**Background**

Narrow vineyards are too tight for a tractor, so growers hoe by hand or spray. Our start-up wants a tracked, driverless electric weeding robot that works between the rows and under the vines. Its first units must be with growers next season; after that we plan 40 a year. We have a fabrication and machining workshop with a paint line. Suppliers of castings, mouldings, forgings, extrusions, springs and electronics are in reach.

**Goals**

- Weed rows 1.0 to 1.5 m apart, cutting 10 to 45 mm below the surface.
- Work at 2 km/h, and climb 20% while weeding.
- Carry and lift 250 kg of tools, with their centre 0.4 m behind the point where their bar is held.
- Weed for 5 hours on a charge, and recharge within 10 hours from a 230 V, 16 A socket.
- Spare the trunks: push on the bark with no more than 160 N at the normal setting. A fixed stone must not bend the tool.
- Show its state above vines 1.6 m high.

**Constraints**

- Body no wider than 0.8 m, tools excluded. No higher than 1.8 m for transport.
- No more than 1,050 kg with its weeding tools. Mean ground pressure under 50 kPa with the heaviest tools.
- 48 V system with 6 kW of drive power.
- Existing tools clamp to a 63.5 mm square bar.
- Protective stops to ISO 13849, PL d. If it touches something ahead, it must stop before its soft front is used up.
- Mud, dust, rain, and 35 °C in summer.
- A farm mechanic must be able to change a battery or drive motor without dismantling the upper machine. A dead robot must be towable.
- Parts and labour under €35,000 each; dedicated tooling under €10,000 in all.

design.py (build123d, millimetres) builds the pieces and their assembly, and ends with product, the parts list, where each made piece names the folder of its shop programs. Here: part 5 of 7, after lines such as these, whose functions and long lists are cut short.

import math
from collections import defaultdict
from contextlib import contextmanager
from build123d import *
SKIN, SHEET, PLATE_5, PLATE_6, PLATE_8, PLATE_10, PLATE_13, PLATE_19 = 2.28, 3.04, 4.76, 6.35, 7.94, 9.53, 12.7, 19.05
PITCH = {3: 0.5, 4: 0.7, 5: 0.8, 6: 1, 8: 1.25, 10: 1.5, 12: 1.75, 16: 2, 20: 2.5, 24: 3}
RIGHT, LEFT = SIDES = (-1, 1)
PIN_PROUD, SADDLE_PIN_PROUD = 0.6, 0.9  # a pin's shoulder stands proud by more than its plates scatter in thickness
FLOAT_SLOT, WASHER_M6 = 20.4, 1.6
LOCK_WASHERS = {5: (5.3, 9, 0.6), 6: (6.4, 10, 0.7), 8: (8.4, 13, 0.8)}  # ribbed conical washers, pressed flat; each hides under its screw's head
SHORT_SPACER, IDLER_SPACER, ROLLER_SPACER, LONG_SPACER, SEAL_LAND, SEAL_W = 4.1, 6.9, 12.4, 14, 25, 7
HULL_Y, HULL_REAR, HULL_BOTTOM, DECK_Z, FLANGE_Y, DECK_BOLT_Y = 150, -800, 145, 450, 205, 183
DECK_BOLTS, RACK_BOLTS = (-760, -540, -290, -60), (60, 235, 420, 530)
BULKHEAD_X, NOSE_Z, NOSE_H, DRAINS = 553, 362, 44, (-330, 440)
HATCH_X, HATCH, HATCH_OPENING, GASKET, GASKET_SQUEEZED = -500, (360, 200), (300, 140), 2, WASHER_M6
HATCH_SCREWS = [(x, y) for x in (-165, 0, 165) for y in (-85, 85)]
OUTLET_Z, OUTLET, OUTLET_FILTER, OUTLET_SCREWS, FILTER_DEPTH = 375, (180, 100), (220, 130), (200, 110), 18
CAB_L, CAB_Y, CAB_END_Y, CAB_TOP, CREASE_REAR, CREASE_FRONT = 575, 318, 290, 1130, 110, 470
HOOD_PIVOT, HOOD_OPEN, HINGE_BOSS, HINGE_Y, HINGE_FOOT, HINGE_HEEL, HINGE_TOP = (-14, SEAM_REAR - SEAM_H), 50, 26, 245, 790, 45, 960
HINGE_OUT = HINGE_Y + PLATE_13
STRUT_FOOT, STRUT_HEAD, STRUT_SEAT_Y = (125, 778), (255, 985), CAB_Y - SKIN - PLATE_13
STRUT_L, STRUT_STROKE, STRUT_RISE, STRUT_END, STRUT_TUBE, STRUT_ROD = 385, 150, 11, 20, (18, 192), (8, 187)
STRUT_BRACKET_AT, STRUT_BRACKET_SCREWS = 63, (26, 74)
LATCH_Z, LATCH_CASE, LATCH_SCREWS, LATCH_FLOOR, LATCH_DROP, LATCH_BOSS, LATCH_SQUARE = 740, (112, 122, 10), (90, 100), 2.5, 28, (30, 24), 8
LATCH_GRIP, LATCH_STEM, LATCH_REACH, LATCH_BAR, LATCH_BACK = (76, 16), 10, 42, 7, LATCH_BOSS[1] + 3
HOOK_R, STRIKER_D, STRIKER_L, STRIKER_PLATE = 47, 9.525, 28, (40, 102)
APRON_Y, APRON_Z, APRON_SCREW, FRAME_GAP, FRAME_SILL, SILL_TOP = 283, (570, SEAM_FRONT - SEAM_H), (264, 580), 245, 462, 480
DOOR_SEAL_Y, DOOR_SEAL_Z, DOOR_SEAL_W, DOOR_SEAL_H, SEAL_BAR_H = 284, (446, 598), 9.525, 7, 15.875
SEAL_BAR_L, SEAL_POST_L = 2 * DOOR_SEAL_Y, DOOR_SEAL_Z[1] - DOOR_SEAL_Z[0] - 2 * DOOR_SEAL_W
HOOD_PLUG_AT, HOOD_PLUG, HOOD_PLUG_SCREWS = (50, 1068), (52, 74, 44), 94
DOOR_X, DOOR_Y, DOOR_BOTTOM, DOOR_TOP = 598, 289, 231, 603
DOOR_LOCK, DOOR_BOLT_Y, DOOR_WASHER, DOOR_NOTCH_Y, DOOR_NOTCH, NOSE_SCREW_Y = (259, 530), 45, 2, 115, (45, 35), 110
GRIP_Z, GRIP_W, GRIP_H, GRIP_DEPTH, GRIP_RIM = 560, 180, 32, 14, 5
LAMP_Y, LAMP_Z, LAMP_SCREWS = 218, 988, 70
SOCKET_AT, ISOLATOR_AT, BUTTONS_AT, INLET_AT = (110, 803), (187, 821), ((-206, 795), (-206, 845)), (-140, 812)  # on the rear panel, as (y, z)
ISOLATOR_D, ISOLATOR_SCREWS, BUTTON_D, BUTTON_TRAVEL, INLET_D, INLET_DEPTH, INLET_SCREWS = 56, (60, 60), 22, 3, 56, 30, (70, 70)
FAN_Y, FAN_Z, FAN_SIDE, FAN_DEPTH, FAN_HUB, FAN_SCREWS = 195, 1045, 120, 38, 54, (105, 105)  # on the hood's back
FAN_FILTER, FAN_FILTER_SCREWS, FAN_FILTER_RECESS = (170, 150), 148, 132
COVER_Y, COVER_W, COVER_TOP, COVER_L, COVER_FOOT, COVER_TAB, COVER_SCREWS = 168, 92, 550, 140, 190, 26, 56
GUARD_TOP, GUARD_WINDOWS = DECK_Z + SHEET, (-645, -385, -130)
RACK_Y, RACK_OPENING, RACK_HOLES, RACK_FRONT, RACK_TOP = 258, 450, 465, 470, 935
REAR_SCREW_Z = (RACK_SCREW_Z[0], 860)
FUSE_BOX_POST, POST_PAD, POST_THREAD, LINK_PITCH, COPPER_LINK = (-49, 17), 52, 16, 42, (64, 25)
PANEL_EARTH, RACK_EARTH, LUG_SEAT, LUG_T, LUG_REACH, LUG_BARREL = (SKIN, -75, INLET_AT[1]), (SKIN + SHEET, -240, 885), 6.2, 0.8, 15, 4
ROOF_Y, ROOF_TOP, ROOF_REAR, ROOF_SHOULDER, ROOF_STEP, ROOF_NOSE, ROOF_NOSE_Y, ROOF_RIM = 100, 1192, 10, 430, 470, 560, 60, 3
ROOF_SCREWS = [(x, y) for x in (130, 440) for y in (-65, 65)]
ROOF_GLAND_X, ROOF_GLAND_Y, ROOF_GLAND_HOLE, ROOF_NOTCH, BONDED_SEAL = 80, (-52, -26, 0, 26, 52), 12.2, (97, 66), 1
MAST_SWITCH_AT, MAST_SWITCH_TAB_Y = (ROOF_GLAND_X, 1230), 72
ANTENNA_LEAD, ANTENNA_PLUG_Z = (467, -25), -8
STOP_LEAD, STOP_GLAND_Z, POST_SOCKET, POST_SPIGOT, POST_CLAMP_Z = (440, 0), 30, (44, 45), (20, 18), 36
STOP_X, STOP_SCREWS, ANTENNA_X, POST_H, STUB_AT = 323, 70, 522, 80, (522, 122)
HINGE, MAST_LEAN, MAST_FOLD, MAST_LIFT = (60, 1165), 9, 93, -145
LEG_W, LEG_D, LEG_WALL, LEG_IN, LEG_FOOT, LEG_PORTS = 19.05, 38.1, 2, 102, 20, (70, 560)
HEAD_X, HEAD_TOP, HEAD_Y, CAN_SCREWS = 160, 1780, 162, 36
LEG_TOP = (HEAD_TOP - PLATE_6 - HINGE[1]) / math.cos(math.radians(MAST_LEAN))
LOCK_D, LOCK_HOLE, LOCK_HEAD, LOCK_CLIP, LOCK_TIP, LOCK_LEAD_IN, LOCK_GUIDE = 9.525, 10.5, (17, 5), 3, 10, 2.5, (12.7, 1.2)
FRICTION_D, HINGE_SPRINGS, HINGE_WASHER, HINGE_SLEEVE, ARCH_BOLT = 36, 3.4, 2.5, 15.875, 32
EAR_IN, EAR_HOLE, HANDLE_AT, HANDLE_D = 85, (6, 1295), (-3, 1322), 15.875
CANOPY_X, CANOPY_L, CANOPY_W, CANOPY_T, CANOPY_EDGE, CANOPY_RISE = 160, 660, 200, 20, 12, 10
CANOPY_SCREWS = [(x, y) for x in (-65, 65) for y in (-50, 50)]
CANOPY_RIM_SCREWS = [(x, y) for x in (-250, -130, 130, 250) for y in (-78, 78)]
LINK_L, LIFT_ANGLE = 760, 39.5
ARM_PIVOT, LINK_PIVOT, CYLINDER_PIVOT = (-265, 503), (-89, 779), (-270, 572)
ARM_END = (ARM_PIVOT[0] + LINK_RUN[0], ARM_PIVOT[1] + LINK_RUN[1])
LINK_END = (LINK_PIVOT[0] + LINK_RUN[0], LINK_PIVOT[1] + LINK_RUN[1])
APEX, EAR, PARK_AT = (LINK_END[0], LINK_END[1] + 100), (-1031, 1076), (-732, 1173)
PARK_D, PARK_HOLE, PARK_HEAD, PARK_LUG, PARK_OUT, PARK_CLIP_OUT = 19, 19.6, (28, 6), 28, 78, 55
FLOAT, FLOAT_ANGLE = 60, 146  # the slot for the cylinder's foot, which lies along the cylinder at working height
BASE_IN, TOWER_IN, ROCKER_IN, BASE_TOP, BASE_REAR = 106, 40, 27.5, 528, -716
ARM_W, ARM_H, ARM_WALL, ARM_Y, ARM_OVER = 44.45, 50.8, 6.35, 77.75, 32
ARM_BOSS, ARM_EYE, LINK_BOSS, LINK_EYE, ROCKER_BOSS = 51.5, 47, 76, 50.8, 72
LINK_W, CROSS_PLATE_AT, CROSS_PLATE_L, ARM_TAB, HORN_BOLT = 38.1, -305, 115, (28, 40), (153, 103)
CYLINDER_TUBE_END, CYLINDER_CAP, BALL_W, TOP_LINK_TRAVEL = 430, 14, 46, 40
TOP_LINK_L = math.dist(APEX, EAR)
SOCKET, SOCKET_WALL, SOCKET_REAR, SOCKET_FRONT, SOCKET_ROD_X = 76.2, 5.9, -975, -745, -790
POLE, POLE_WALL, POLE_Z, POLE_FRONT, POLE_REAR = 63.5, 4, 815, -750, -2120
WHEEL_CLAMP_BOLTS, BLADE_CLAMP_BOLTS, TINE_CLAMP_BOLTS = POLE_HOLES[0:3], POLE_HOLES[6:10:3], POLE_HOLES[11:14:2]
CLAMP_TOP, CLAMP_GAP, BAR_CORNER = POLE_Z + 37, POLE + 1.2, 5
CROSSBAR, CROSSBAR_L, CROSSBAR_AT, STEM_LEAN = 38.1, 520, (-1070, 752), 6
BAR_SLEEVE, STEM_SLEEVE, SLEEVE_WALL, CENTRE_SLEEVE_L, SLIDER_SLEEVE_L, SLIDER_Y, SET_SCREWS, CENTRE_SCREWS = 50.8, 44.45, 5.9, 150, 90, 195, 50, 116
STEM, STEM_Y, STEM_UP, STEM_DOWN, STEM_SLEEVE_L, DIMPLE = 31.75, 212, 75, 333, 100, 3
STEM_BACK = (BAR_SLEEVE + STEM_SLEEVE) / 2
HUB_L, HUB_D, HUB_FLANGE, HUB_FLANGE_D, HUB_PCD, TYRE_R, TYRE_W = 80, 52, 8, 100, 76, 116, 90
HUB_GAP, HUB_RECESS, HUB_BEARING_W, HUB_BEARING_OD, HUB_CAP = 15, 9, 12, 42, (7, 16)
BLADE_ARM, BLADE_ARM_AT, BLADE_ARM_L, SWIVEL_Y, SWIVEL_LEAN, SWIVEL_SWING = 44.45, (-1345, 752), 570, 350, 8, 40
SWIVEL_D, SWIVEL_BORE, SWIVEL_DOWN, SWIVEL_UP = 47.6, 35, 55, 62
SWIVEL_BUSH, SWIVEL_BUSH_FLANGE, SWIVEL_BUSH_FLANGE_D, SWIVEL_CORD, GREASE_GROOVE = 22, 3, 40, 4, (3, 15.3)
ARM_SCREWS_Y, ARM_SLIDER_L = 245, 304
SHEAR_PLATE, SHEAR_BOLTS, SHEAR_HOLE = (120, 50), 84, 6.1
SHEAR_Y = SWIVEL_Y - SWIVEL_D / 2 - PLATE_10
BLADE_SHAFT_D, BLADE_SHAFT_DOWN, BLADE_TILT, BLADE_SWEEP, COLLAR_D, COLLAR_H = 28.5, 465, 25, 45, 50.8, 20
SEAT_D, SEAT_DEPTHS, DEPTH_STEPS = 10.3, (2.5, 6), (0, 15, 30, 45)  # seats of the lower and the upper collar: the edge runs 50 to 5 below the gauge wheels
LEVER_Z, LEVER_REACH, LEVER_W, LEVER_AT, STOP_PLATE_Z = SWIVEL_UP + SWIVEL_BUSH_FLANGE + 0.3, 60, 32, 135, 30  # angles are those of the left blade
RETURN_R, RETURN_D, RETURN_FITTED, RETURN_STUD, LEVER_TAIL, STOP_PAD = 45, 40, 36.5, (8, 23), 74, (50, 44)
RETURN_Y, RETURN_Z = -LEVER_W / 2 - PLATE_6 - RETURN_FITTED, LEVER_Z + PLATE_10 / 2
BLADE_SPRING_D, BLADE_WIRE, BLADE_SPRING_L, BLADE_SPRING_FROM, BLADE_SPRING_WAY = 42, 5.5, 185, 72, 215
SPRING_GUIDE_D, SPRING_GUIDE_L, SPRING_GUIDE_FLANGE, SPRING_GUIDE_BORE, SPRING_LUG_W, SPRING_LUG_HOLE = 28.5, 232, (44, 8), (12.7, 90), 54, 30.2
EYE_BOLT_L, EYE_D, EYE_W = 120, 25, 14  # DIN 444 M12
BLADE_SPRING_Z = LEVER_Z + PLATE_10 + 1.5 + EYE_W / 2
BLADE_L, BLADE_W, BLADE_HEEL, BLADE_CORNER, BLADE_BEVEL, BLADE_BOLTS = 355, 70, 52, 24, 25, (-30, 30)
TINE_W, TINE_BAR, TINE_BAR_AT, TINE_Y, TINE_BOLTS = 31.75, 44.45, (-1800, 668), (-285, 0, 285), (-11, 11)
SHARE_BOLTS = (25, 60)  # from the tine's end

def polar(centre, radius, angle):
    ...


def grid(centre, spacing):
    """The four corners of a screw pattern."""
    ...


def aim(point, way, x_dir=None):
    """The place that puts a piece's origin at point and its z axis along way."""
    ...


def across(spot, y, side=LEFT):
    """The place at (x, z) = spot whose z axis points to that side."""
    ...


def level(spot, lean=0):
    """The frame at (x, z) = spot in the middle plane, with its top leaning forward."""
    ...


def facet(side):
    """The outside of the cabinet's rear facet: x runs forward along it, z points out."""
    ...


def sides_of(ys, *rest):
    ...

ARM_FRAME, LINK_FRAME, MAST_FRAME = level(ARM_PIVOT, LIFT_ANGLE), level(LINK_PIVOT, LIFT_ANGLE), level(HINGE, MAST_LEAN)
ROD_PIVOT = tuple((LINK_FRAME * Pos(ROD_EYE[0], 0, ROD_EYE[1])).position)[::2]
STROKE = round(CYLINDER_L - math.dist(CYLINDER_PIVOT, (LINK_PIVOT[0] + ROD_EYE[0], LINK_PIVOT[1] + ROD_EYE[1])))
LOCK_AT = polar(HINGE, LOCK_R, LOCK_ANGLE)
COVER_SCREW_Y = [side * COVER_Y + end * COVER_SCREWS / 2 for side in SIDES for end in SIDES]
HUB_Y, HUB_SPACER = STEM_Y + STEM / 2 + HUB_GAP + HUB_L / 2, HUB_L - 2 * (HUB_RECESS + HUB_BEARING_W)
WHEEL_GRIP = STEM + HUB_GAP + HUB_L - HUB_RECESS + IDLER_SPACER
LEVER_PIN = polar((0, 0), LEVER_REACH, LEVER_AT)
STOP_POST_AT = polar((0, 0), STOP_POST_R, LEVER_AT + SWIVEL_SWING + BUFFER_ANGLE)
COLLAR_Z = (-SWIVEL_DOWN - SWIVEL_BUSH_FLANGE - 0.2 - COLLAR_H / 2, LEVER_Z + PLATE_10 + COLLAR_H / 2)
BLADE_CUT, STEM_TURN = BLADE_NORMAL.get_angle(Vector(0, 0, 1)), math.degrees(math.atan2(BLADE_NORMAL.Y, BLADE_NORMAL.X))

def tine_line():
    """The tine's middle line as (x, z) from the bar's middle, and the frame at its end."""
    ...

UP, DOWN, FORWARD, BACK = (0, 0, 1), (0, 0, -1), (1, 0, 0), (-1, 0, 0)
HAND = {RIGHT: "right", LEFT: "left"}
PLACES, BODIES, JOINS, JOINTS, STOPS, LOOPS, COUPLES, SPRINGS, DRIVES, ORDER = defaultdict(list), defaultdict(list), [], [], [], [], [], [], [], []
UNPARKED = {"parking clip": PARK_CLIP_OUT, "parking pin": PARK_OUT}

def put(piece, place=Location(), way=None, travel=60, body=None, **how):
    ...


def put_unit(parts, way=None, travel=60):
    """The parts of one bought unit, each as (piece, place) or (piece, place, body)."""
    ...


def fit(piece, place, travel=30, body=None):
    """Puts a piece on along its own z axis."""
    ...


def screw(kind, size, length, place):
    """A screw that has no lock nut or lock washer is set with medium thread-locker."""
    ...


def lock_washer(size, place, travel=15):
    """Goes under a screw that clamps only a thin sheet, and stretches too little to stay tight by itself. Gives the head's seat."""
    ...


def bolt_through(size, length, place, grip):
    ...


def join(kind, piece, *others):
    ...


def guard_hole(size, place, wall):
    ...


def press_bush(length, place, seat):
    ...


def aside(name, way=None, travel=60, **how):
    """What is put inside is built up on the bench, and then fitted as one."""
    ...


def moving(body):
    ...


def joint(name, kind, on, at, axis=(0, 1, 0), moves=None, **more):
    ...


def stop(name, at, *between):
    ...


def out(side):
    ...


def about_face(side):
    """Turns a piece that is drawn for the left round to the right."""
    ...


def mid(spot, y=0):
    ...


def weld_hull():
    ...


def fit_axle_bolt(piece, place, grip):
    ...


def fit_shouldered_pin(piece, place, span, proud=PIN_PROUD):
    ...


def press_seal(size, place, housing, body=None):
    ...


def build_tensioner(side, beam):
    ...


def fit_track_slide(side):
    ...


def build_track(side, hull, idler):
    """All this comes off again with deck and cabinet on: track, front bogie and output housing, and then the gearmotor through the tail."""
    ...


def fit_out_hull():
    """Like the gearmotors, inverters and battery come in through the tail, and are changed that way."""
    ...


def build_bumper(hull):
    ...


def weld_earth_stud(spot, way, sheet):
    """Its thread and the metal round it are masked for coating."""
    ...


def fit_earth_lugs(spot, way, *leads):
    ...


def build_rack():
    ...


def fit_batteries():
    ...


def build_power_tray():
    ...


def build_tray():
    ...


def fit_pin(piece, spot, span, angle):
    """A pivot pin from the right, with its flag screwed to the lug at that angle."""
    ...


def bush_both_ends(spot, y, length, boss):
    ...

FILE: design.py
def build_lift():
    with aside("lift base", UP):
        deck = put("Deck", Pos(0, 0, DECK_Z))
        for side in SIDES:
            plates = [join("weld", put(piece, Pos(0, side * (inside + PLATE_10 / 2), 0), UP), deck) for piece, inside in (("Tower plate", TOWER_IN), ("Base side", BASE_IN))]
            join("weld", put("Base gusset", aim((-30, side * (TOWER_IN + PLATE_10 + BASE_IN) / 2, (DECK_Z + BASE_TOP) / 2), FORWARD), FORWARD), deck, *plates)
        fit("Cable gland", Pos(LINK_PIVOT[0], 0, DECK_Z))
    for side in SIDES:
        put(f"Track guard {HAND[side]}", way=UP)
        for x in DECK_BOLTS:
            bolt_through(12, 35, Pos(x, side * DECK_BOLT_Y, GUARD_TOP), SHEET + 2 * PLATE_10)
    fit("Hatch gasket", hatch := Pos(HATCH_X, 0, DECK_Z))
    for x, y in HATCH_SCREWS:
        fit("Washer M6", hatch * Pos(x, y, 0))
    fit("Hatch", hatch * Pos(0, 0, GASKET_SQUEEZED))
    for x, y in HATCH_SCREWS:
        screw("Button screw", 6, 16, hatch * Pos(x, y, GASKET_SQUEEZED + PLATE_5))
    normal, along = ARM_FRAME.z_axis.direction, -ARM_FRAME.x_axis.direction
    with aside("lower arm", along, 200), moving("lower arm"):
        plate, bosses = put("Cross plate", ARM_FRAME * Pos(CROSS_PLATE_AT, 0, ARM_H / 2)), {}
        join("weld", put("Arm tab", ARM_FRAME * aim((CROSS_PLATE_AT - CROSS_PLATE_L / 2 + PLATE_6, 0, ARM_H / 2 + PLATE_6 + ARM_TAB[0] / 2), FORWARD), normal), plate)
        for side in SIDES:
            tube = join("weld", put("Arm tube", ARM_FRAME * Pos(0, side * ARM_Y, 0), -normal), plate)
            bosses[side] = join("weld", fit("Arm boss", across(ARM_PIVOT, side * ARM_Y, side), 60), tube)
            join("weld", fit("Arm eye", across(ARM_END, side * (ARM_Y + (ARM_W - ARM_EYE) / 2), side), 60), tube)
        for side, boss in bosses.items():
            bush_both_ends(ARM_PIVOT, side * ARM_Y, ARM_BOSS, boss)
    fit_pin("Base pin", ARM_PIVOT, 2 * (BASE_IN + PLATE_10), 0)
    line = (Vector(mid(ROD_PIVOT)) - Vector(mid(CYLINDER_PIVOT))).normalized()
    cylinder = aim(mid(CYLINDER_PIVOT), line, (line.Z, 0, -line.X))
    _, tube, _, rod = put_unit([*[(f"Cylinder {part}", cylinder, "cylinder") for part in ("drive", "tube", "cap")], ("Cylinder rod", cylinder, "cylinder rod")], line, 300)
    with moving("cylinder"):
        foot = fit_shouldered_pin("Float pin", across(CYLINDER_PIVOT, -TOWER_IN - PLATE_10, RIGHT), 2 * (TOWER_IN + PLATE_10))
    with moving("upper link"):
        with aside("upper link", normal, 150):
            link = put("Link tube", LINK_FRAME)
            cheeks = [join("weld", put("Link cheek", LINK_FRAME * Pos(-LINK_L, side * (LINK_W + PLATE_6) / 2, 0), out(side)), link) for side in SIDES]
            join("weld", fit("Horn cap", LINK_FRAME * Pos(155 - LINK_L, 0, 125) * Rot(0, 23, 0)), *cheeks)
            boss, eye = join("weld", fit("Link boss", across(LINK_PIVOT, 0), 80), link), join("weld", fit("Link eye", across(LINK_END, 0), 60), *cheeks)
            horn = LINK_FRAME * across((HORN_BOLT[0] - LINK_L, HORN_BOLT[1]), -LINK_W / 2, RIGHT)
            put("Horn spacer", horn * Pos(0, 0, -LINK_W), LINK_FRAME.x_axis.direction)
            bolt_through(8, 60, horn * Pos(0, 0, PLATE_6), LINK_W + 2 * PLATE_6)
            bush_both_ends(LINK_PIVOT, 0, LINK_BOSS, boss)
            bush_both_ends(LINK_END, 0, LINK_EYE, eye)
        fit_pin("Rod pin", ROD_PIVOT, LINK_W + 2 * PLATE_6, -LIFT_ANGLE)
    fit_pin("Tower pin", LINK_PIVOT, 2 * (TOWER_IN + PLATE_10), -90)
    rocker_span, saddle_span = 2 * (ROCKER_IN + PLATE_10), SOCKET + 2 * PLATE_13
    with moving("rocker"):
        with aside("rocker", along, 150):
            rise = Vector(mid(PARK_AT)) - Vector(mid(ARM_END))
            web = put("Rocker web", Pos(Vector(mid(ARM_END)) + rise * 0.55) * Rot(0, -math.degrees(math.atan2(rise.Z, rise.X)), 0))
            plates = [join("weld", put("Rocker plate", Pos(0, side * (ROCKER_IN + PLATE_10 / 2), 0), out(side)), web) for side in SIDES]
            bush_both_ends(ARM_END, 0, ROCKER_BOSS, join("weld", fit("Rocker boss", across(ARM_END, 0), 80), *plates))
        fit_pin("Rocker pin", LINK_END, rocker_span, -120)
    # The parking pin locks the upper link to the rocker, and so holds the lift up while tools are changed or the hull is open; it is drawn out for work.
    # If it is forgotten, it stalls the cylinder unharmed: it bends with 275 MPa at the rated force and 360 at the peak, and yields at 650.
    fit("Parking pin", across(PARK_AT, -rocker_span / 2, RIGHT), 100, "parking pin")
    put("Parking clip", across(PARK_AT, rocker_span / 2 + LOCK_CLIP, RIGHT), BACK, PARK_CLIP_OUT, "parking clip")
    joint("parking clip", "slide", "rocker", mid(PARK_AT, rocker_span / 2 + LOCK_CLIP), BACK, range=[0, PARK_CLIP_OUT], comes_out=True)
    joint("parking pin", "slide", "rocker", mid(PARK_AT), out(RIGHT), range=[0, PARK_OUT], comes_out=True, after={"parking clip": PARK_CLIP_OUT})
    stop("parking pin", 0, "Parking pin-1", plates[0])
    with aside("saddle", BACK, 250), moving("saddle"):
        socket = put("Pole socket", Pos(0, 0, POLE_Z))
        for side, plate in [(side, join("weld", put("Saddle plate", Pos(0, side * (SOCKET + PLATE_13) / 2, 0), out(side)), socket)) for side in SIDES]:
            press_bush(11.5, across(ARM_END, side * saddle_span / 2, side), plate)
    with moving("lower arm"):
        fit_pin("Arm pin", ARM_END, 2 * ARM_Y + ARM_W, -LIFT_ANGLE)
    line = (Vector(mid(EAR)) - Vector(mid(APEX))).normalized()
    strut = aim(mid(APEX), line, (-line.Z, 0, line.X))
    barrel, end_eye = put_unit([("Top link", strut, "top link"), ("Top link end", strut, "top link end")], (line.Z, 0, -line.X), 150)
    for body, spot, spacer, y in (("rocker", APEX, "Short spacer", ROCKER_IN - SHORT_SPACER), ("saddle", EAR, "Long spacer", BALL_W / 2 + 0.1)):
        for side in SIDES:
            put(spacer, across(spot, side * y, side), UP, body=body)
    with moving("rocker"):
        fit_pin("Rocker pin", APEX, rocker_span, -90)
    with moving("saddle"):  # head and nut keep this pin in the hole or in the slot, along which it is free to slide
        fit_shouldered_pin("Top link pin", across(EAR, -saddle_span / 2, RIGHT), saddle_span, SADDLE_PIN_PROUD)
    joint("lower arm", "hinge", "frame", mid(ARM_PIVOT))
    joint("upper link", "hinge", "frame", mid(LINK_PIVOT))
    joint("rocker", "hinge", "lower arm", mid(ARM_END))
    joint("saddle", "hinge", "lower arm", mid(ARM_END))
    joint("top link", "hinge", "rocker", mid(APEX))
    joint("tool pitch", "slide", "top link", (strut * Pos(0, 0, TOP_LINK_L - 90)).position, line, "top link end", range=[-TOP_LINK_TRAVEL, TOP_LINK_TRAVEL], after={"lift": 0, "float.slide": 0},
          holds_by=[end_eye, barrel])
    # The tool's weight keeps the cylinder's foot at the front of its slot. In work the cylinder runs on in by half the slot, and the tool rides on its gauge wheels, 80 up or down.
    joint("float", "turn-slide", "frame", mid(CYLINDER_PIVOT), mid(polar((0, 0), 1, FLOAT_ANGLE)), "cylinder", about=[0, 1, 0], range={"slide": [0, FLOAT]},
          after={**UNPARKED, "lift": -150, "tool pitch": 0}, holds_by="load")
    for end in (0, FLOAT):
        stop("float.slide", end, foot, "Tower plate-1")
    joint("lift", "slide", "cylinder", (cylinder * Pos(0, 0, CYLINDER_TUBE_END)).position, cylinder.z_axis.direction, "cylinder rod", range=[-STROKE, 0],
          after={**UNPARKED, "float.slide": 0, "tool pitch": 0})
    LOOPS.extend({"between": [first, second], "at": mid(spot), "axis": [0, 1, 0]} for first, second, spot in (("upper link", "rocker", LINK_END), ("cylinder rod", "upper link", ROD_PIVOT), ("top link end", "saddle", EAR)))
    for end in SIDES:
        stop("lift", STROKE * (end - 1) / 2, rod, tube)
        stop("tool pitch", end * TOP_LINK_TRAVEL, end_eye, barrel)
    DRIVES.append({"joint": "lift", "by": [tube, rod], "rated": 12000, "peak": 16000, "speed": 18, "brake": True})


def build_cabinet():
    with aside("cabinet", UP, 1000):
        frame = put("Front frame", Pos(CAB_L, 0, 0))
        walls = [join("weld", put(f"Cabinet side {HAND[side]}", way=out(side)), frame) for side in SIDES]
        panel = join("weld", put("Rear panel", way=BACK), *walls)
        for side in SIDES:
            join("weld", put("Hinge post", Pos(mid(HOOD_PIVOT, side * (HINGE_Y + PLATE_13 / 2))), BACK), panel)
        weld_earth_stud(PANEL_EARTH, FORWARD, panel)
        for y, z in sides_of(*DOOR_LOCK):
            join("press", fit("Clinch nut M6", aim((CAB_L - SKIN, y, z), BACK)), frame)
        for y in COVER_SCREW_Y:
            join("press", fit("Clinch nut M6", aim((SKIN, y, COVER_TOP + COVER_TAB / 2), FORWARD)), panel)
        fit("Tool socket", aim((0, *SOCKET_AT), BACK))
        fit("Panel nut M32", aim((SKIN, *SOCKET_AT), FORWARD))
        fit("Charge inlet", aim((0, *INLET_AT), BACK), 40)
        for y, z in grid(INLET_AT, INLET_SCREWS):
            screw("Cap screw", 5, 10, aim((SKIN, y, z), FORWARD))
        fit_earth_lugs(PANEL_EARTH, FORWARD, out(RIGHT), UP)
    for side in SIDES:
        screw("Button screw", 8, 12, lock_washer(8, aim((CAB_L, side * NOSE_SCREW_Y, NOSE_Z), FORWARD)))
        for z in REAR_SCREW_Z:
            screw("Button screw", 6, 12, aim((0, side * RACK_HOLES / 2, z), BACK))
        with aside(f"{HAND[side]} step cover", path=[[-5, 0, 20], [0, side * 250, 0]]):
            cover, slope = put("Step cover", Pos(0, side * COVER_Y, 0)), math.degrees(math.atan2(COVER_TOP - 6 - GUARD_TOP, COVER_FOOT - COVER_L))
            join("weld", cover, fit("Step face", Pos(-COVER_FOOT, side * COVER_Y, GUARD_TOP) * Rot(0, -slope, 0)), fit("Step tab", Pos(0, side * COVER_Y, COVER_TOP)))
    for y in COVER_SCREW_Y:
        screw("Button screw", 6, 10, lock_washer(6, aim((-SKIN, y, COVER_TOP + COVER_TAB / 2), BACK)))


def fit_apron():
    back, axis = CAB_L - SKIN - PLATE_6, LATCH_Z - LATCH_DROP - HOOK_R
    with aside("apron", UP):
        apron = put("Hood apron", Pos(CAB_L - SKIN, 0, 0))
        join("weld", fit("Apron skin", aim((CAB_L - SKIN / 2, 0, sum(APRON_Z) / 2), FORWARD)), apron)
        plate = join("weld", put("Striker plate", Pos(back, 0, axis), BACK), apron)
        join("weld", fit("Striker", aim((back, 0, axis), BACK)), plate)
    for y, z in sides_of(*APRON_SCREW):
        screw("Button screw", 6, 10, lock_washer(6, aim((CAB_L, y, z), FORWARD)))


def fit_controls():
    """The isolator and two buttons on the rear panel are worked from outside."""
    place = aim((0, *ISOLATOR_AT), BACK)
    body, handle = put_unit([("Isolator", place), ("Isolator handle", place, "isolator")], BACK, 70)
    for u, v in grid((0, 0), ISOLATOR_SCREWS):
        screw("Cap screw", 5, 10, place * Pos(u, v, -SKIN) * Rot(180, 0, 0))
    joint("isolator", "hinge", "frame", place.position, BACK, range=[0, 90], holds_by=[handle, body])
    for end in (0, 90):
        stop("isolator", end, handle, body)
    for name, spot in zip(("back-off button", "reset button"), BUTTONS_AT):
        place = aim((0, *spot), BACK)
        body, cap = put_unit([("Button body", place), ("Button cap", place, name)], BACK, 55)
        fit("Panel nut M22", aim((SKIN, *spot), FORWARD), 50)
        joint(name, "slide", "frame", (-5, *spot), FORWARD, range=[0, BUTTON_TRAVEL], holds_by="hand")
        for end in (0, BUTTON_TRAVEL):
            stop(name, end, cap, body)


def build_roof_bracket():
    with aside("roof bracket", UP):
        base = put("Roof base", Pos(0, 0, CAB_TOP))
        join("weld", base, *[fit("Weld nut M8", Pos(x, y, CAB_TOP + PLATE_5)) for x, y in ROOF_SCREWS])
        bracket = join("weld", put("Roof bracket", way=UP), base)
        join("weld", put("Roof nose", Pos(0, 0, CAB_TOP + PLATE_5), FORWARD), base, bracket)
        ears = [join("weld", put("Lock ear", Pos(0, side * (EAR_IN + PLATE_6 / 2), 0), UP), bracket) for side in SIDES]
        join("weld", fit("Handle", across(HANDLE_AT, 0), 200), *ears)
        join("glue", fit("Lock guide", across(LOCK_AT, -EAR_IN - PLATE_6), 200), *ears)
        join("weld", put("Mast switch tab", Pos(mid(MAST_SWITCH_AT, MAST_SWITCH_TAB_Y)), UP), bracket)
        put("Mast switch", across(MAST_SWITCH_AT, LEG_IN - 2, RIGHT), out(RIGHT), 35)
        fit("Thin nut M12x1", across(MAST_SWITCH_AT, MAST_SWITCH_TAB_Y, RIGHT), 15)
        for spot in (STOP_LEAD, (ROOF_GLAND_X, ROOF_GLAND_Y[3])):
            guard_hole(10, Pos(*spot, ROOF_TOP), bracket)
        fit("Roof gland", Pos(*ANTENNA_LEAD, ROOF_TOP))
        put("Panel nut M12", aim((*ANTENNA_LEAD, ROOF_TOP - SHEET), DOWN), path=[[0, 0, -20], [-500, 0, 0]])
        post = Pos(ANTENNA_X, 0, ROOF_TOP)
        fit("Antenna socket", post)
        fit("Cap screw M8x16", lock_washer(8, post * Pos(0, 0, -SHEET) * Rot(180, 0, 0), 80), 80)
        fit("Antenna post", post)
        fit("Clamp lever", post * aim((0, -POST_SPIGOT[0] / 2 + 0.03 - 16, POST_CLAMP_Z), out(RIGHT)), 20)
        put_unit([(piece, post * Pos(0, 0, POST_H)) for piece in ("Antenna base", "Antenna dome")], UP)
        station = Pos(STOP_X, 0, ROOF_TOP)
        _, lid, head = put_unit([("Stop base", station), ("Stop lid", station), ("Stop head", station, "stop button")], UP)
        for x, y in sides_of(STOP_SCREWS / 2, 0):
            fit("Cap screw M4x12", station * Pos(x, y, -SHEET) * Rot(180, 0, 0), 80)
    for x, y in ROOF_SCREWS:
        fit("Bonded seal", seat := aim((x, y, CAB_TOP - SKIN), DOWN))
        screw("Button screw", 8, 16, seat * Pos(0, 0, BONDED_SEAL))
    joint("stop button", "slide", "hood", (STOP_X, 0, ROOF_TOP + 70), DOWN, range=[0, 5], holds_by=[head, lid])
    stop("stop button", 5, head, lid)
    return bracket, ears


def fit_fan(side, hood):
    """Its filter comes off from outside, by two thumb screws."""
    name, inside, outside = f"{HAND[side]} fan", aim((SKIN, side * FAN_Y, FAN_Z), FORWARD), aim((0, side * FAN_Y, FAN_Z), BACK)
    for end in SIDES:
        join("press", fit("Clinch nut M5", inside * Pos(0, end * FAN_FILTER_SCREWS / 2)), hood)
    put_unit([("Fan frame", inside), ("Fan rotor", inside, name)], FORWARD)
    for u, v in grid((0, 0), FAN_SCREWS):
        screw("Cap screw", 4, 50, outside * Pos(u, v))
        fit("Lock nut M4", inside * Pos(u, v, FAN_DEPTH))
    fit("Inlet filter", outside)
    for end in SIDES:
        fit("Thumb screw", outside * Pos(0, end * FAN_FILTER_SCREWS / 2, FILTER_DEPTH))
    joint(name, "hinge", "hood", (inside * Pos(0, 0, FAN_DEPTH / 2)).position, FORWARD)


def fit_strut(side):
    """Strut and bracket hang in the hood as it goes on."""
    tube, rod, line = f"{HAND[side]} strut", f"{HAND[side]} strut rod", Vector(mid(STRUT_FOOT)) - Vector(mid(STRUT_HEAD))
    head, foot = [aim(mid(spot, side * (STRUT_SEAT_Y - WASHER_M6)), out(-side), line * way) for spot, way in ((STRUT_HEAD, 1), (STRUT_FOOT, -1))]
    fit("Washer M6", head * Pos(0, 0, -WASHER_M6))
    put_unit([("Strut stud", head), ("Strut tube", head, tube), ("Strut rod", foot, rod), ("Strut stud", foot, "frame")], out(-side), 30)
    put("Washer M6", foot * Pos(0, 0, -WASHER_M6), out(side), 30, "frame")
    put("Strut bracket", Pos(0, 0, STRUT_FOOT[1]) * Rot(90 - 90 * side, 0, 0), out(side), 30, "frame")
    ball = (head * Pos(0, 0, STRUT_RISE)).position
    joint(tube, "hinge", "hood", ball)
    joint(rod, "slide", tube, ball + line.normalized() * STRUT_TUBE[1], line.normalized())
    LOOPS.append({"between": [rod, "frame"], "at": ball + line, "axis": [0, 1, 0]})


def build_hood():
    """Hood, roof bracket and mast are wired on the bench, and go on as one. The hood tips back on two hinges; then fuses, trays and batteries lie open.
    Its 44 kg weigh on the hinges with 122 N m and the two gas struts push with 88: a hand starts it with 60 N, and from 19 degrees on it rises and stays up by itself."""
    latch, socket = aim((CAB_L, 0, LATCH_Z), FORWARD, out(LEFT)), aim((SKIN + PLATE_8, *HOOD_PLUG_AT), FORWARD)
    axle = latch * Pos(0, -LATCH_DROP)
    pivot = axle * Pos(0, 0, LATCH_FLOOR + LATCH_BAR / 2)
    with aside("hood", UP, 520), moving("hood"):
        top, walls, leaves = put("Hood top"), [], []
        for side in SIDES:
            walls.append(join("weld", put(f"Hood side {HAND[side]}", way=out(side)), top))
            join("weld", fit("Strut block", across(STRUT_HEAD, side * STRUT_SEAT_Y, -side)), walls[-1])
            leaves.append(join("weld", put("Hinge leaf", Pos(mid(HOOD_PIVOT, side * (HINGE_OUT + 1.5 + PLATE_13 / 2))), BACK), top))
            join("press", fit("Small bush", across(HOOD_PIVOT, side * (HINGE_OUT + 1.5), -side)), leaves[-1])
        join("weld", fit("Socket plate", socket), top)
        strip = join("glue", put("Seam strip", way=DOWN, travel=350), top, *walls)
        for side in SIDES:
            lamp = aim((CAB_L, side * LAMP_Y, LAMP_Z), FORWARD, out(LEFT))
            join("glue", *put_unit([("Lamp base", lamp), ("Lamp lens", lamp)], FORWARD))  # bonded as sold
            for u, v in sides_of(LAMP_SCREWS / 2, 0):
                fit("Cap screw M4x12", lamp * Pos(u, v, -SKIN) * Rot(180, 0, 0), 40)
            stub = Pos(STUB_AT[0], side * STUB_AT[1], CAB_TOP)
            fit("Stub antenna", stub)
            fit("Thin nut M12x1", stub * Pos(0, 0, -SKIN) * Rot(180, 0, 0))
            fit_fan(side, top)
        case, spindle, handle = put_unit([("Latch case", latch), ("Latch spindle", axle, "hood latch"), ("Latch handle", pivot, "latch handle")], FORWARD, 45)
        for u, v in grid((0, 0), LATCH_SCREWS):
            screw("Cap screw", 5, 10, latch * Pos(u, v, -SKIN) * Rot(180, 0, 0))
        fit("Signal socket", socket)
        for end in SIDES:
            screw("Cap screw", 5, 10, socket * Pos(0, end * HOOD_PLUG_SCREWS / 2, 4))
        join("press", put("Signal plug", socket, DOWN, 20), "Signal socket-1")
        for y in ROOF_GLAND_Y:
            fit("Roof gland", Pos(ROOF_GLAND_X, y, CAB_TOP))
            fit("Panel nut M12", aim((ROOF_GLAND_X, y, CAB_TOP - SKIN), DOWN))
        build_mast(top, *build_roof_bracket())
        for side in SIDES:
            fit_strut(side)
    for side in SIDES:
        fit("Shoulder screw", across(HOOD_PIVOT, side * HINGE_OUT, side), 40)
        for u, v in grid((STRUT_BRACKET_AT, -side * STRUT_FOOT[1]), STRUT_BRACKET_SCREWS):
            screw("Button screw", 5, 8, lock_washer(5, facet(side) * Pos(u, v, 0)))
    with moving("hood latch"):
        through_door = [[-20, 0, 0], [0, 60, 0], [0, 0, -170], [200, 0, 0]]
        hook = put("Latch hook", axle * Pos(0, 0, -LATCH_BACK), path=through_door)
        put("Flange bolt M6x12", axle * Pos(0, 0, -LATCH_BACK - PLATE_5) * Rot(180, 0, 0), path=through_door)
    joint("hood", "hinge", "frame", mid(HOOD_PIVOT), out(RIGHT), range=[0, HOOD_OPEN], after={"latch handle": 90, "hood latch": 90}, holds_by=[hook, "Striker-1"])
    joint("hood latch", "hinge", "hood", axle.position, FORWARD, range=[0, 90], after={"latch handle": 90}, holds_by=[handle, case])
    joint("latch handle", "hinge", "hood latch", pivot.position, out(LEFT), range=[0, 90], holds_by="hand")
    stop("hood", 0, strip, "Cabinet side right-1")
    stop("hood", HOOD_OPEN, leaves[0], "Rear panel-1")
    for end, seat in ((0, case), (90, spindle)):
        stop("hood latch", end, spindle, case)
        stop("latch handle", end, handle, seat)


def build_door():
    bolts = sides_of(DOOR_BOLT_Y, NOSE_Z)
    with aside("door", path=[[30, 0, 0], [0, 0, 130], [250, 0, 0]]):
        door = put("Door")
        pocket = join("weld", put("Grip pocket", Pos(DOOR_X - SKIN, 0, GRIP_Z), BACK), door)
        for side in SIDES:
            join("weld", put("Grip end", across((DOOR_X - SKIN - GRIP_DEPTH / 2, GRIP_Z), side * (GRIP_W / 2 + GRIP_RIM + SKIN / 2)), BACK), pocket, door)
        for y, z in bolts + sides_of(*DOOR_LOCK):
            join("weld", fit("Door spacer", aim((DOOR_X - SKIN, y, z), BACK)), door)
        rim = Pos(DOOR_X - SKIN - SEAL_BAR_H / 2, 0, sum(DOOR_SEAL_Z) / 2)
        bars = [join("weld", put("Seal bar", rim * Pos(0, 0, end * (SEAL_POST_L + DOOR_SEAL_W) / 2), BACK), door) for end in SIDES]
        posts = [join("weld", put("Seal post", rim * Pos(0, side * (SEAL_BAR_L - DOOR_SEAL_W) / 2, 0) * Rot(90, 0, 0), BACK), door, *bars) for side in SIDES]
        join("glue", put("Door seal", way=BACK), *bars, *posts)
    for y, z in bolts:
        fit("Wide washer M8", aim((DOOR_X, y, z), FORWARD))
        screw("Flange bolt", 8, 40, aim((DOOR_X + DOOR_WASHER, y, z), FORWARD))
    for y, z in sides_of(*DOOR_LOCK):
        fit("Door lock", aim((DOOR_X, y, z), FORWARD), 40)


TOWER_TIERS = (("Tower base", 82), ("Tower green tier", 48), ("Tower clear tier", 26), ("Tower amber tier", 37), ("Tower red tier", 45), ("Tower cap", 52))


def build_mast(hood, bracket, ears):
    head_at = Pos(HEAD_X, 0, HEAD_TOP)
    with aside("mast", UP, 200), moving("mast"):
        head, legs, quadrants = put("Mast head", head_at), [], []
        for side in SIDES:
            legs.append(join("weld", put("Mast leg", MAST_FRAME * Pos(0, side * (LEG_IN + LEG_W / 2), 0), DOWN), head))
            join("weld", fit("Hinge sleeve", across(HINGE, side * LEG_IN, side)), legs[-1])
            quadrants.append(join("weld", put("Quadrant", Pos(mid(HINGE, side * (LEG_IN - PLATE_10 / 2))), out(-side)), legs[-1]))
        join("weld", put("Mast arch", MAST_FRAME * Pos(LEG_D / 2, 0, 0), FORWARD), head)
        for side, leg in zip(SIDES, legs):
            bolt_through(6, 50, MAST_FRAME * aim((LEG_D / 2 + SHEET, side * (LEG_IN + LEG_W / 2), LEG_TOP - ARCH_BOLT), FORWARD), LEG_D + SHEET)
            guard_hole(10, head_at * aim((0, side * HEAD_Y, -PLATE_6), DOWN), head)
            for z in LEG_PORTS:
                guard_hole(10, MAST_FRAME * aim((-LEG_D / 2, side * (LEG_IN + LEG_W / 2), z), BACK), leg)
        for x, y in CANOPY_SCREWS:
            fit("Canopy spacer", head_at * Pos(x, y, 0))
        with aside("canopy", UP):
            put("Canopy floor", floor := Pos(CANOPY_X, 0, HEAD_TOP + CANOPY_RISE))
            fit("Canopy", floor * Pos(0, 0, SKIN))
            for x, y in CANOPY_RIM_SCREWS:
                screw("Button screw", 6, 12, floor * Pos(x, y, 0) * Rot(180, 0, 0))
        tower, dome = [head_at * Pos(0, side * HEAD_Y, 0) for side in SIDES]
        put_unit([(piece, tower * Pos(0, 0, sum(height for _, height in TOWER_TIERS[:k]))) for k, (piece, _) in enumerate(TOWER_TIERS)], UP)
        fit("Radio dome", dome)
        for x, y in CANOPY_SCREWS:
            screw("Cap screw", 6, 30, head_at * Pos(x, y, -PLATE_6) * Rot(180, 0, 0))
        for x, y in grid((0, 0), (CAN_SCREWS, 2 * HEAD_Y)):
            screw("Cap screw", 5, 16, head_at * Pos(x, y, -PLATE_6) * Rot(180, 0, 0))
    for side in SIDES:
        # The disc springs press each friction washer with 4.5 kN: 50 N m together, against the 46 N m of the mast's weight.
        put("Friction washer", across(HINGE, side * ROOF_Y, side), BACK, 80)
        fit("Wide washer M10", across(HINGE, side * (LEG_IN + LEG_W), side))
        fit("Hinge bolt", across(HINGE, side * (LEG_IN + LEG_W + HINGE_WASHER), side), 50)
        fit("Hinge springs", across(HINGE, side * (ROOF_Y - SHEET), -side), 25)
        fit("Lock nut M10", across(HINGE, side * (ROOF_Y - SHEET - HINGE_SPRINGS), -side), 25)
    with aside("mast lock", out(RIGHT), 230), moving("mast lock"):
        lock = across(LOCK_AT, -LEG_IN, RIGHT)
        pin = join("weld", put("Mast lock pin", lock), fit("Pull ring", lock * Pos(0, 0, LOCK_HEAD[1]) * Rot(0, 0, 90)))
    put("R-clip", across(LOCK_AT, LEG_IN + LOCK_CLIP, RIGHT), BACK, 45, "lock clip")
    joint("lock clip", "slide", "mast lock", mid(LOCK_AT, LEG_IN + LOCK_CLIP), BACK, range=[0, 45], loose=True)
    joint("mast lock", "slide", "hood", mid(LOCK_AT), out(RIGHT), range=[0, 2 * LEG_IN + 15], comes_out=True)
    # The mast folds over the lift. With the top link screwed right in, the tines rise, and the lift comes low enough with the tools on hard ground.
    # As soon as the mast leaves its switch, the lift is barred from rising above that height, and the robot only creeps.
    joint("mast", "hinge", "hood", mid(HINGE), out(RIGHT), range=[0, MAST_FOLD], holds_by=[pin, quadrants[0]],
          after={"mast lock": 2 * LEG_IN + 15, **UNPARKED, "float.slide": 0, "tool pitch": -TOP_LINK_TRAVEL, "lift": MAST_LIFT})
    stop("mast lock", 0, pin, quadrants[0])
    stop("mast", 0, quadrants[0], bracket)
    stop("mast", MAST_FOLD, quadrants[0], hood)


def weld_clamp(piece, member):
    return [join("weld", put(piece, Pos(0, side * (CLAMP_GAP + PLATE_8) / 2, 0), out(side), 340), member) for side in SIDES]


def bolt_to_pole(holes):
    """The forks slip over the painted pole with play. The bolts work in shear, and are drawn up to 25 N m only."""
    for x in holes:
        bolt_through(12, 100, across((x, POLE_Z), -CLAMP_GAP / 2 - PLATE_8, RIGHT), CLAMP_GAP + 2 * PLATE_8)


def weld_nuts(copy, sleeve, spacing, size):
    join("weld", copy, *[fit("Weld nut M12", sleeve * aim((size / 2, 0, end * spacing / 2), FORWARD)) for end in SIDES])


def set_screws(sleeve, spacing, size, bar):
    """Each bears in a seat of the bar, and is locked by a jam nut."""
    for end in SIDES:
        axis = sleeve * aim((0, 0, end * spacing / 2), FORWARD)
        with aside(f"set screw {len(PLACES['Jam nut M12']) + 1}", axis.z_axis.direction, 35):
            put("Set screw M12x30", axis * Pos(0, 0, bar / 2 - DIMPLE + 30))
            put("Jam nut M12", axis * Pos(0, 0, size / 2 + 10), -axis.z_axis.direction, 25)

def build_gauge_wheels():
    frame, lying = level(CROSSBAR_AT, STEM_LEAN), Rot(-90, 0, 0)
    with aside("wheel carrier", DOWN, 100):
        weld_clamp("Wheel clamp", sleeve := put("Centre sleeve", frame * lying))
        weld_nuts(sleeve, frame * lying, CENTRE_SCREWS, BAR_SLEEVE)
        put("Crossbar", frame, out(LEFT), 360)
        set_screws(frame * lying, CENTRE_SCREWS, BAR_SLEEVE, CROSSBAR)
    bolt_to_pole(WHEEL_CLAMP_BOLTS)
    for side in SIDES:
        wheel = f"{HAND[side]} gauge wheel"
        slider, stem = frame * Pos(0, side * SLIDER_Y, 0) * lying, frame * Pos(-STEM_BACK, side * STEM_Y, 0)
        hub = frame * across((-STEM_BACK, -STEM_DOWN), side * HUB_Y, side)
        with aside(f"{HAND[side]} wheel leg", out(side), 130):
            weld_nuts(lying_sleeve := put("Slider sleeve", slider), slider, SET_SCREWS, BAR_SLEEVE)
            weld_nuts(join("weld", put("Stem sleeve", stem * Rot(0, 0, 180), -frame.x_axis.direction), lying_sleeve), stem * Rot(0, 0, 180), SET_SCREWS, STEM_SLEEVE)
            put("Wheel stem", stem, -frame.z_axis.direction, 140)
            set_screws(stem * Rot(0, 0, 180), SET_SCREWS, STEM_SLEEVE, STEM)
            put("Wheel sleeve", stem * across((0, -STEM_DOWN), side * (STEM / 2 + HUB_GAP - 2), -side), out(side))
            with aside(wheel, out(side)), moving(wheel):
                boss = put("Wheel hub", hub)
                for flip in (0, 180):
                    seat = hub * Rot(flip, 0, 0) * Pos(0, 0, HUB_SPACER / 2)
                    if flip:
                        fit("Hub spacer", hub * Rot(flip, 0, 0), 70, "saddle")
                    join("press", put_unit([("Wheel bearing outer ring", seat), ("Wheel bearing inner ring", seat, "saddle")], seat.z_axis.direction, 30)[0], boss)
                    fit("Wheel dish", hub * Rot(flip, 0, 0) * Pos(0, 0, HUB_FLANGE / 2), 60)
                    if not flip:
                        put("Tyre", hub, out(-side), 100)
                press_seal("25x42", seat * Pos(0, 0, HUB_BEARING_W + 1), boss)
                for k in range(4):
                    bolt_through(8, 25, hub * Rot(180, 0, 90 * k) * Pos(HUB_PCD / 2, 0, HUB_FLANGE / 2 + SKIN), HUB_FLANGE + 2 * SKIN)
            fit("Idler spacer", hub * Pos(0, 0, HUB_L / 2 - HUB_RECESS))
            fit_axle_bolt("Wheel axle", stem * across((0, -STEM_DOWN), side * (WHEEL_GRIP - STEM / 2), side), WHEEL_GRIP)
            join("press", fit("Hub cap", hub * Pos(0, 0, HUB_L / 2), body=wheel), boss)
        set_screws(slider, SET_SCREWS, BAR_SLEEVE, CROSSBAR)
        joint(wheel, "hinge", "saddle", (seat * Pos(0, 0, HUB_BEARING_W / 2)).position)


def build_spring_rod(side, line):
    """The spring holds the blade out with 35 N m, and with 33 to 41 all through its swing: 114 to 141 N on the bark near the tip.
    Its nut sets that from 16 N m, for light soil and young vines, to 49 for hard soil."""
    seat, rod = BLADE_SPRING_FROM - SPRING_GUIDE_FLANGE[1], f"{HAND[side]} spring rod"
    with aside(rod, -line.z_axis.direction, 55), moving(rod):
        eye = put("Eye bolt", line * Rot(180, 0, 0))
        join("press", put("Small bush", line * aim((-EYE_W / 2, 0, 0), BACK), -line.x_axis.direction, 15), eye)
        for piece, start in (("Jam nut M12", seat - 2.5 - 10.8 - 6), ("Nut M12", seat - 2.5 - 10.8), ("Washer M12", seat - 2.5)):
            fit(piece, line * Pos(0, 0, start), EYE_BOLT_L)
        fit("Spring guide", foot := line * Pos(0, 0, BLADE_SPRING_FROM), EYE_BOLT_L)
        SPRINGS.append({"copy": fit("Blade spring", foot, SPRING_GUIDE_L + 5), "from": [rod, foot.position], "to": ["saddle", (foot * Pos(0, 0, BLADE_SPRING_L)).position]})
    joint(rod, "hinge", f"{HAND[side]} blade", line.position, line.x_axis.direction)
    LOOPS.append({"between": [rod, "saddle"], "at": (foot * Pos(0, 0, BLADE_SPRING_L + PLATE_10 / 2)).position, "axis": line.x_axis.direction, "type": "slot", "along": line.z_axis.direction})


def lock_collar(collar, depth):
    """Its screw bears in a seat of the stem, and is locked by a jam nut."""
    axis = collar * aim((0, 0, COLLAR_H / 2), out(LEFT))
    with aside(f"collar screw {len(PLACES['Jam nut M10']) + 1}", axis.z_axis.direction, 20):
        put("Set screw M10x25", axis * Pos(0, 0, BLADE_SHAFT_D / 2 - depth + 25))
        put("Jam nut M10", axis * Pos(0, 0, COLLAR_D / 2), -axis.z_axis.direction, 25)


def build_swivel(side, swivel):
    def spot(x, y, z):
        return swivel * Pos(x, side * y, z)

    blade, up = f"{HAND[side]} blade", swivel.z_axis.direction
    shaft, lever_at = swivel * Rot(0, 0, 90 + side * STEM_TURN), spot(0, 0, LEVER_Z) * Rot(0, 0, side * LEVER_AT)
    line = spot(*LEVER_PIN, BLADE_SPRING_Z) * Rot(0, 0, side * BLADE_SPRING_WAY) * aim((0, 0, 0), FORWARD)
    sleeve = put("Swivel sleeve", swivel)
    join("weld", put("Shear plate", spot(0, SHEAR_Y + PLATE_10 / 2 - SWIVEL_Y, 0), out(-side)), sleeve)
    plate = join("weld", put("Stop plate", spot(0, 0, STOP_PLATE_Z + PLATE_10 / 2) * Rot(90 - 90 * side, 0, 0), up), sleeve)
    join("weld", put("Spring lug", line * Pos(0, 0, BLADE_SPRING_FROM + BLADE_SPRING_L) * Rot(0, 0, -90), up), plate)
    lug = spot(RETURN_R, RETURN_Y, RETURN_Z) * aim((0, 0, 0), out(-side), (side, 0, 0))
    join("weld", put("Buffer lug", lug, up), plate)
    post = join("weld", fit("Stop post", spot(*STOP_POST_AT, STOP_PLATE_Z)), plate)
    buffer = join("press", fit("Buffer", spot(*STOP_POST_AT, STOP_PLATE_Z + PLATE_10), 40), post)
    return_buffer = fit("Return buffer", lug * Rot(180, 0, 0))
    fit("Flange nut M8", lug * Pos(0, 0, PLATE_13), 20)
    for seat in (spot(0, 0, SWIVEL_UP), spot(0, 0, -SWIVEL_DOWN) * Rot(0, 180, 0)):
        join("press", fit("Swivel bush", seat * Rot(0, 0, side * 90)), sleeve)
        fit("Swivel seal", seat * Pos(0, 0, (SWIVEL_BUSH_FLANGE + 0.25) / 2))
    fit("Grease nipple", swivel * aim((-SWIVEL_D / 2, 0, 0), BACK), 10)
    build_spring_rod(side, line)
    lower, upper = [shaft * Pos(0, 0, z - COLLAR_H / 2) for z in COLLAR_Z]
    with moving(blade):
        with aside(f"{blade} lever", -side * lever_at.y_axis.direction, 120):
            lever = join("weld", put("Swivel lever", lever_at * Pos(0, 0, PLATE_10 / 2) * Rot(90 - 90 * side, 0, 0)), fit("Shaft collar", upper))
            pad = join("weld", fit("Stop pad", spot(LEVER_TAIL - STOP_PAD[0] / 2, -(LEVER_W + PLATE_6) / 2, RETURN_Z) * aim((0, 0, 0), out(-side))), lever)
        with aside(f"{blade} stem", -up, 180):
            foot = Pos(spot(0, 0, -BLADE_SHAFT_DOWN).position) * Rot(0, 0, 90 + side * BLADE_SWEEP) * Rot(BLADE_TILT, 0, 0)
            join("weld", put("Blade shaft", shaft), put("Blade foot", foot, -up))
            underside = foot * Pos(0, 0, -PLATE_13 - PLATE_6)
            put("Blade", underside * about_face(side), -up)
            for x in BLADE_BOLTS:
                screw("Flange bolt", 10, 20, underside * Pos(x, 0, 0) * Rot(180, 0, 0))
            fit("Shaft collar", lower, 200)
            lock_collar(lower, SEAT_DEPTHS[0])
        lock_collar(upper, SEAT_DEPTHS[1])
        fit("Shoulder screw", lever_at * Pos(LEVER_REACH, 0, PLATE_10), 35)
    joint(blade, "hinge", "saddle", swivel.position, up * side, range=[0, SWIVEL_SWING])
    stop(blade, 0, pad, return_buffer)
    stop(blade, SWIVEL_SWING, lever, buffer)


def build_blades():
    frame = level(BLADE_ARM_AT, SWIVEL_LEAN)
    ends = {side: frame * Pos(0, side * ARM_SCREWS_Y, 0) * Rot(0, 0, 180) * Rot(-90, 0, 0) for side in SIDES}
    with aside("blade carrier", DOWN, 100):
        weld_clamp("Blade clamp", arm := put("Blade arm", frame))
        for end in ends.values():
            weld_nuts(arm, end, SET_SCREWS, BLADE_ARM)
        for side, end in ends.items():
            with aside(f"{HAND[side]} arm slider", out(side), ARM_SLIDER_L):
                join("weld", put("Arm slider", frame * Rot(90 - 90 * side, 0, 0)), put("Shear plate", frame * Pos(0, side * (SHEAR_Y - PLATE_10 / 2), 0), out(side)))
            set_screws(end, SET_SCREWS, BLADE_ARM, STEM)
            with aside(f"{HAND[side]} swivel", out(side), 220):
                build_swivel(side, frame * Pos(0, side * SWIVEL_Y, 0))
            # A stone that holds the foot with 2 kN cuts the M6 bolt, and the stem, which would yield at 3.7 kN, swings back about the M12 one. Both nuts are only run up snug.
            for bolt, size, x in (("Flange bolt M12x35", 12, SHEAR_BOLTS / 2), ("Shear bolt", 6, -SHEAR_BOLTS / 2)):
                fit(bolt, frame * across((x, 0), side * (SHEAR_Y + PLATE_10), side), 40)
                fit(f"Lock nut M{size}", frame * across((x, 0), side * (SHEAR_Y - PLATE_10), -side), 18)
    bolt_to_pole(BLADE_CLAMP_BOLTS)


def build_tines():
    end = tine_line()[1]
    with aside("tine carrier", DOWN, 100):
        weld_clamp("Tine clamp", put("Tine bar", level(TINE_BAR_AT)))
        for y in TINE_Y:
            root = Pos(mid(TINE_BAR_AT, y))
            with aside(f"tine {len(PLACES['Tine']) + 1}", path=[[-10, 0, 0], [0, 0, 75], [230, 0, 0], [0, 0, 600]]):
                put("Tine", root)
                fit("Share", root * end * Pos(0, 0, PLATE_10 / 2))
                for back in SHARE_BOLTS:
                    bolt_through(8, 25, root * end * Pos(-back, 0, PLATE_10 / 2 + PLATE_6), PLATE_10 + PLATE_6)
            cap = root * aim((-TINE_BAR / 2 - PLATE_10, 0, 0), BACK)
            fit("Tine cap", cap)
            for z in TINE_BOLTS:
                screw("Flange bolt", 8, 30, cap * Pos(z, 0, PLATE_8))
    bolt_to_pole(TINE_CLAMP_BOLTS)


def build_robot():
    hull = weld_hull()
    idlers = {side: build_tensioner(side, hull["beam", side]) for side in SIDES}
    for side in SIDES:
        fit_track_slide(side)
    build_bumper(hull)
    build_lift()
    build_rack()
    build_cabinet()
    for side in SIDES:
        build_track(side, hull, idlers[side])
    fit_out_hull()
    fit_controls()
    fit_batteries()
    build_power_tray()
    build_tray()
    fit_apron()
    build_hood()
    build_door()
    with moving("saddle"):
        put("Pole", Pos(0, 0, POLE_Z), BACK, 350)
        bolt_through(16, 120, across((SOCKET_ROD_X, POLE_Z), -SOCKET / 2 - PLATE_13, RIGHT), SOCKET + 2 * PLATE_13)
        build_gauge_wheels()
        build_blades()
        build_tines()


def copies(piece, shape):
    return [place * shape for place in PLACES[piece]]


# ---------------------------------------------------------------- what each piece is
WHITE, GREEN, GREY, BLACK, RED, ZINC = "#e6e8e6 paint", "#2fb344 paint", "#3a3f48 paint", "#202226 paint", "#d9261c paint", "zinc steel"
REDUCER = "helical-bevel reducer 50:1, 600 N m, hollow shaft 40"
MOTOR = "brushless motor 48 V 3 kW, 3000 rpm, with 16 N m spring brake, latching hand release with monitoring switch, encoder and winding sensor"
CYLINDER = f"electric cylinder 48 V 12 kN, stroke {STROKE}, ball screw with holding brake, position sensor and end switches, IP66"
ROLLER_BEARING = "double-row ball bearing 3204-2RS, 20 x 47 x 20.6"
IDLER_BEARING, WHEEL_BEARING = "ball bearing 6304-2RS, 20 x 52 x 15", "ball bearing 6004-2RS, 20 x 42 x 12"
FAN = "axial fan 120 x 120 x 38, 24 V 12 W, 230 m3/h, IP68, with ribbed corners and finger guard"
STRUT = f"gas spring 8/18, stroke {STRUT_STROKE}, length {STRUT_L}, 200 N, ball sockets"
LATCH = "flush quarter-turn latch 112 x 122 with folding T handle and key lock, sealed, IP65"
ISOLATOR, BUTTON = "rotary battery isolator 48 V 350 A with detents and padlockable handle, IP67", "push button 22 mm, momentary, 2 NO, IP69K"
ENCLOSURE = "die-cast enclosure 200 x 140 x 64 with gasket, IP66"
LAMP, TOWER = "LED marker lamp 24 V 2 W", "signal tower 70, 24 V 6 W, with buzzer"
ANTENNA, STOP_STATION = "GNSS survey antenna 172, 5/8-11", "emergency stop station 105 x 74, 40 mm head, 2 NC"
TURNBUCKLE = "top link, self-locking turnbuckle screw with lock nut, 80 of adjustment, ball ends 20"
BUSH_STRIP = "mild steel strip with sintered bronze and PTFE lining"


def made(material, finish):
    return {"material": material, "finish": finish}


def steel(finish, grade="S235"):
    return made({"S235": "mild steel S235", "S355": "structural steel S355"}[grade], finish)


def bought(name, finish, grams, material="steel", threads=None):
    return {"bought": name, "finish": finish, "material": material, "grams": grams, **({"threads": threads} if threads else {})}


def standard(name):
    return {"bought": name, "finish": ZINC}


def clip(name, grams, finish="blackened spring steel"):
    return bought(name, finish, grams, "spring steel") | {"flexible": True}


def thread(male, size, start, end, pitch=None):
    return {"male": male, "d": size, "pitch": pitch or PITCH[size], "from": list(start), "to": list(end)}


def threaded(male, size, start, end):
    return {"threads": [thread(male, size, (0, 0, start), (0, 0, end))]}


def tapped(size, spots, start, end):
    """The threads of a bought unit; in plastics they are brass inserts."""
    return [thread(False, size, (*spot, start), (*spot, end)) for spot in spots]


def posts(spots):
    return [thread(True, 8, (*spot, POST_PAD), (*spot, POST_PAD + POST_THREAD)) for spot in spots]


def lip_seal(outside, width):
    return bought(f"rotary shaft seal {SEAL_LAND} x {outside} x {width}, type AS with dust lip, NBR", "black rubber", round(0.0016 * width * (outside**2 - SEAL_LAND**2) * 0.8), "rubber NBR")


def proximity_switch():
    return bought("inductive safety switch M12 x 1, 24 V, two channels", "nickel", 25, "brass", [thread(True, 12, (0, 0, 0), (0, 0, 36), 1)])


def flange_bolt(size, length):
    grams = round(0.0062 * size**2 * (length + 2.2 * size))
    return bought(f"hex flange bolt M{size} x {length}, class 8.8, zinc plated, DIN 6921", ZINC, grams, "steel, class 8.8", [thread(True, size, (0, 0, min(0, 2 * size + 12 - length)), (0, 0, -length))])


def ribbed_washer(size):
    bore, outside, thickness = LOCK_WASHERS[size]
    return bought(f"ribbed conical lock washer M{size}, {bore} x {outside} x {thickness}, zinc flake", "zinc flake steel", round(0.0062 * thickness * (outside**2 - bore**2), 2), "spring steel")


def flange_nut(size):
    return bought(f"serrated flange nut M{size}, class 8, zinc plated, DIN 6923", ZINC, round(0.013 * size**3), "steel, class 8", [thread(False, size, (0, 0, 0), (0, 0, size))])
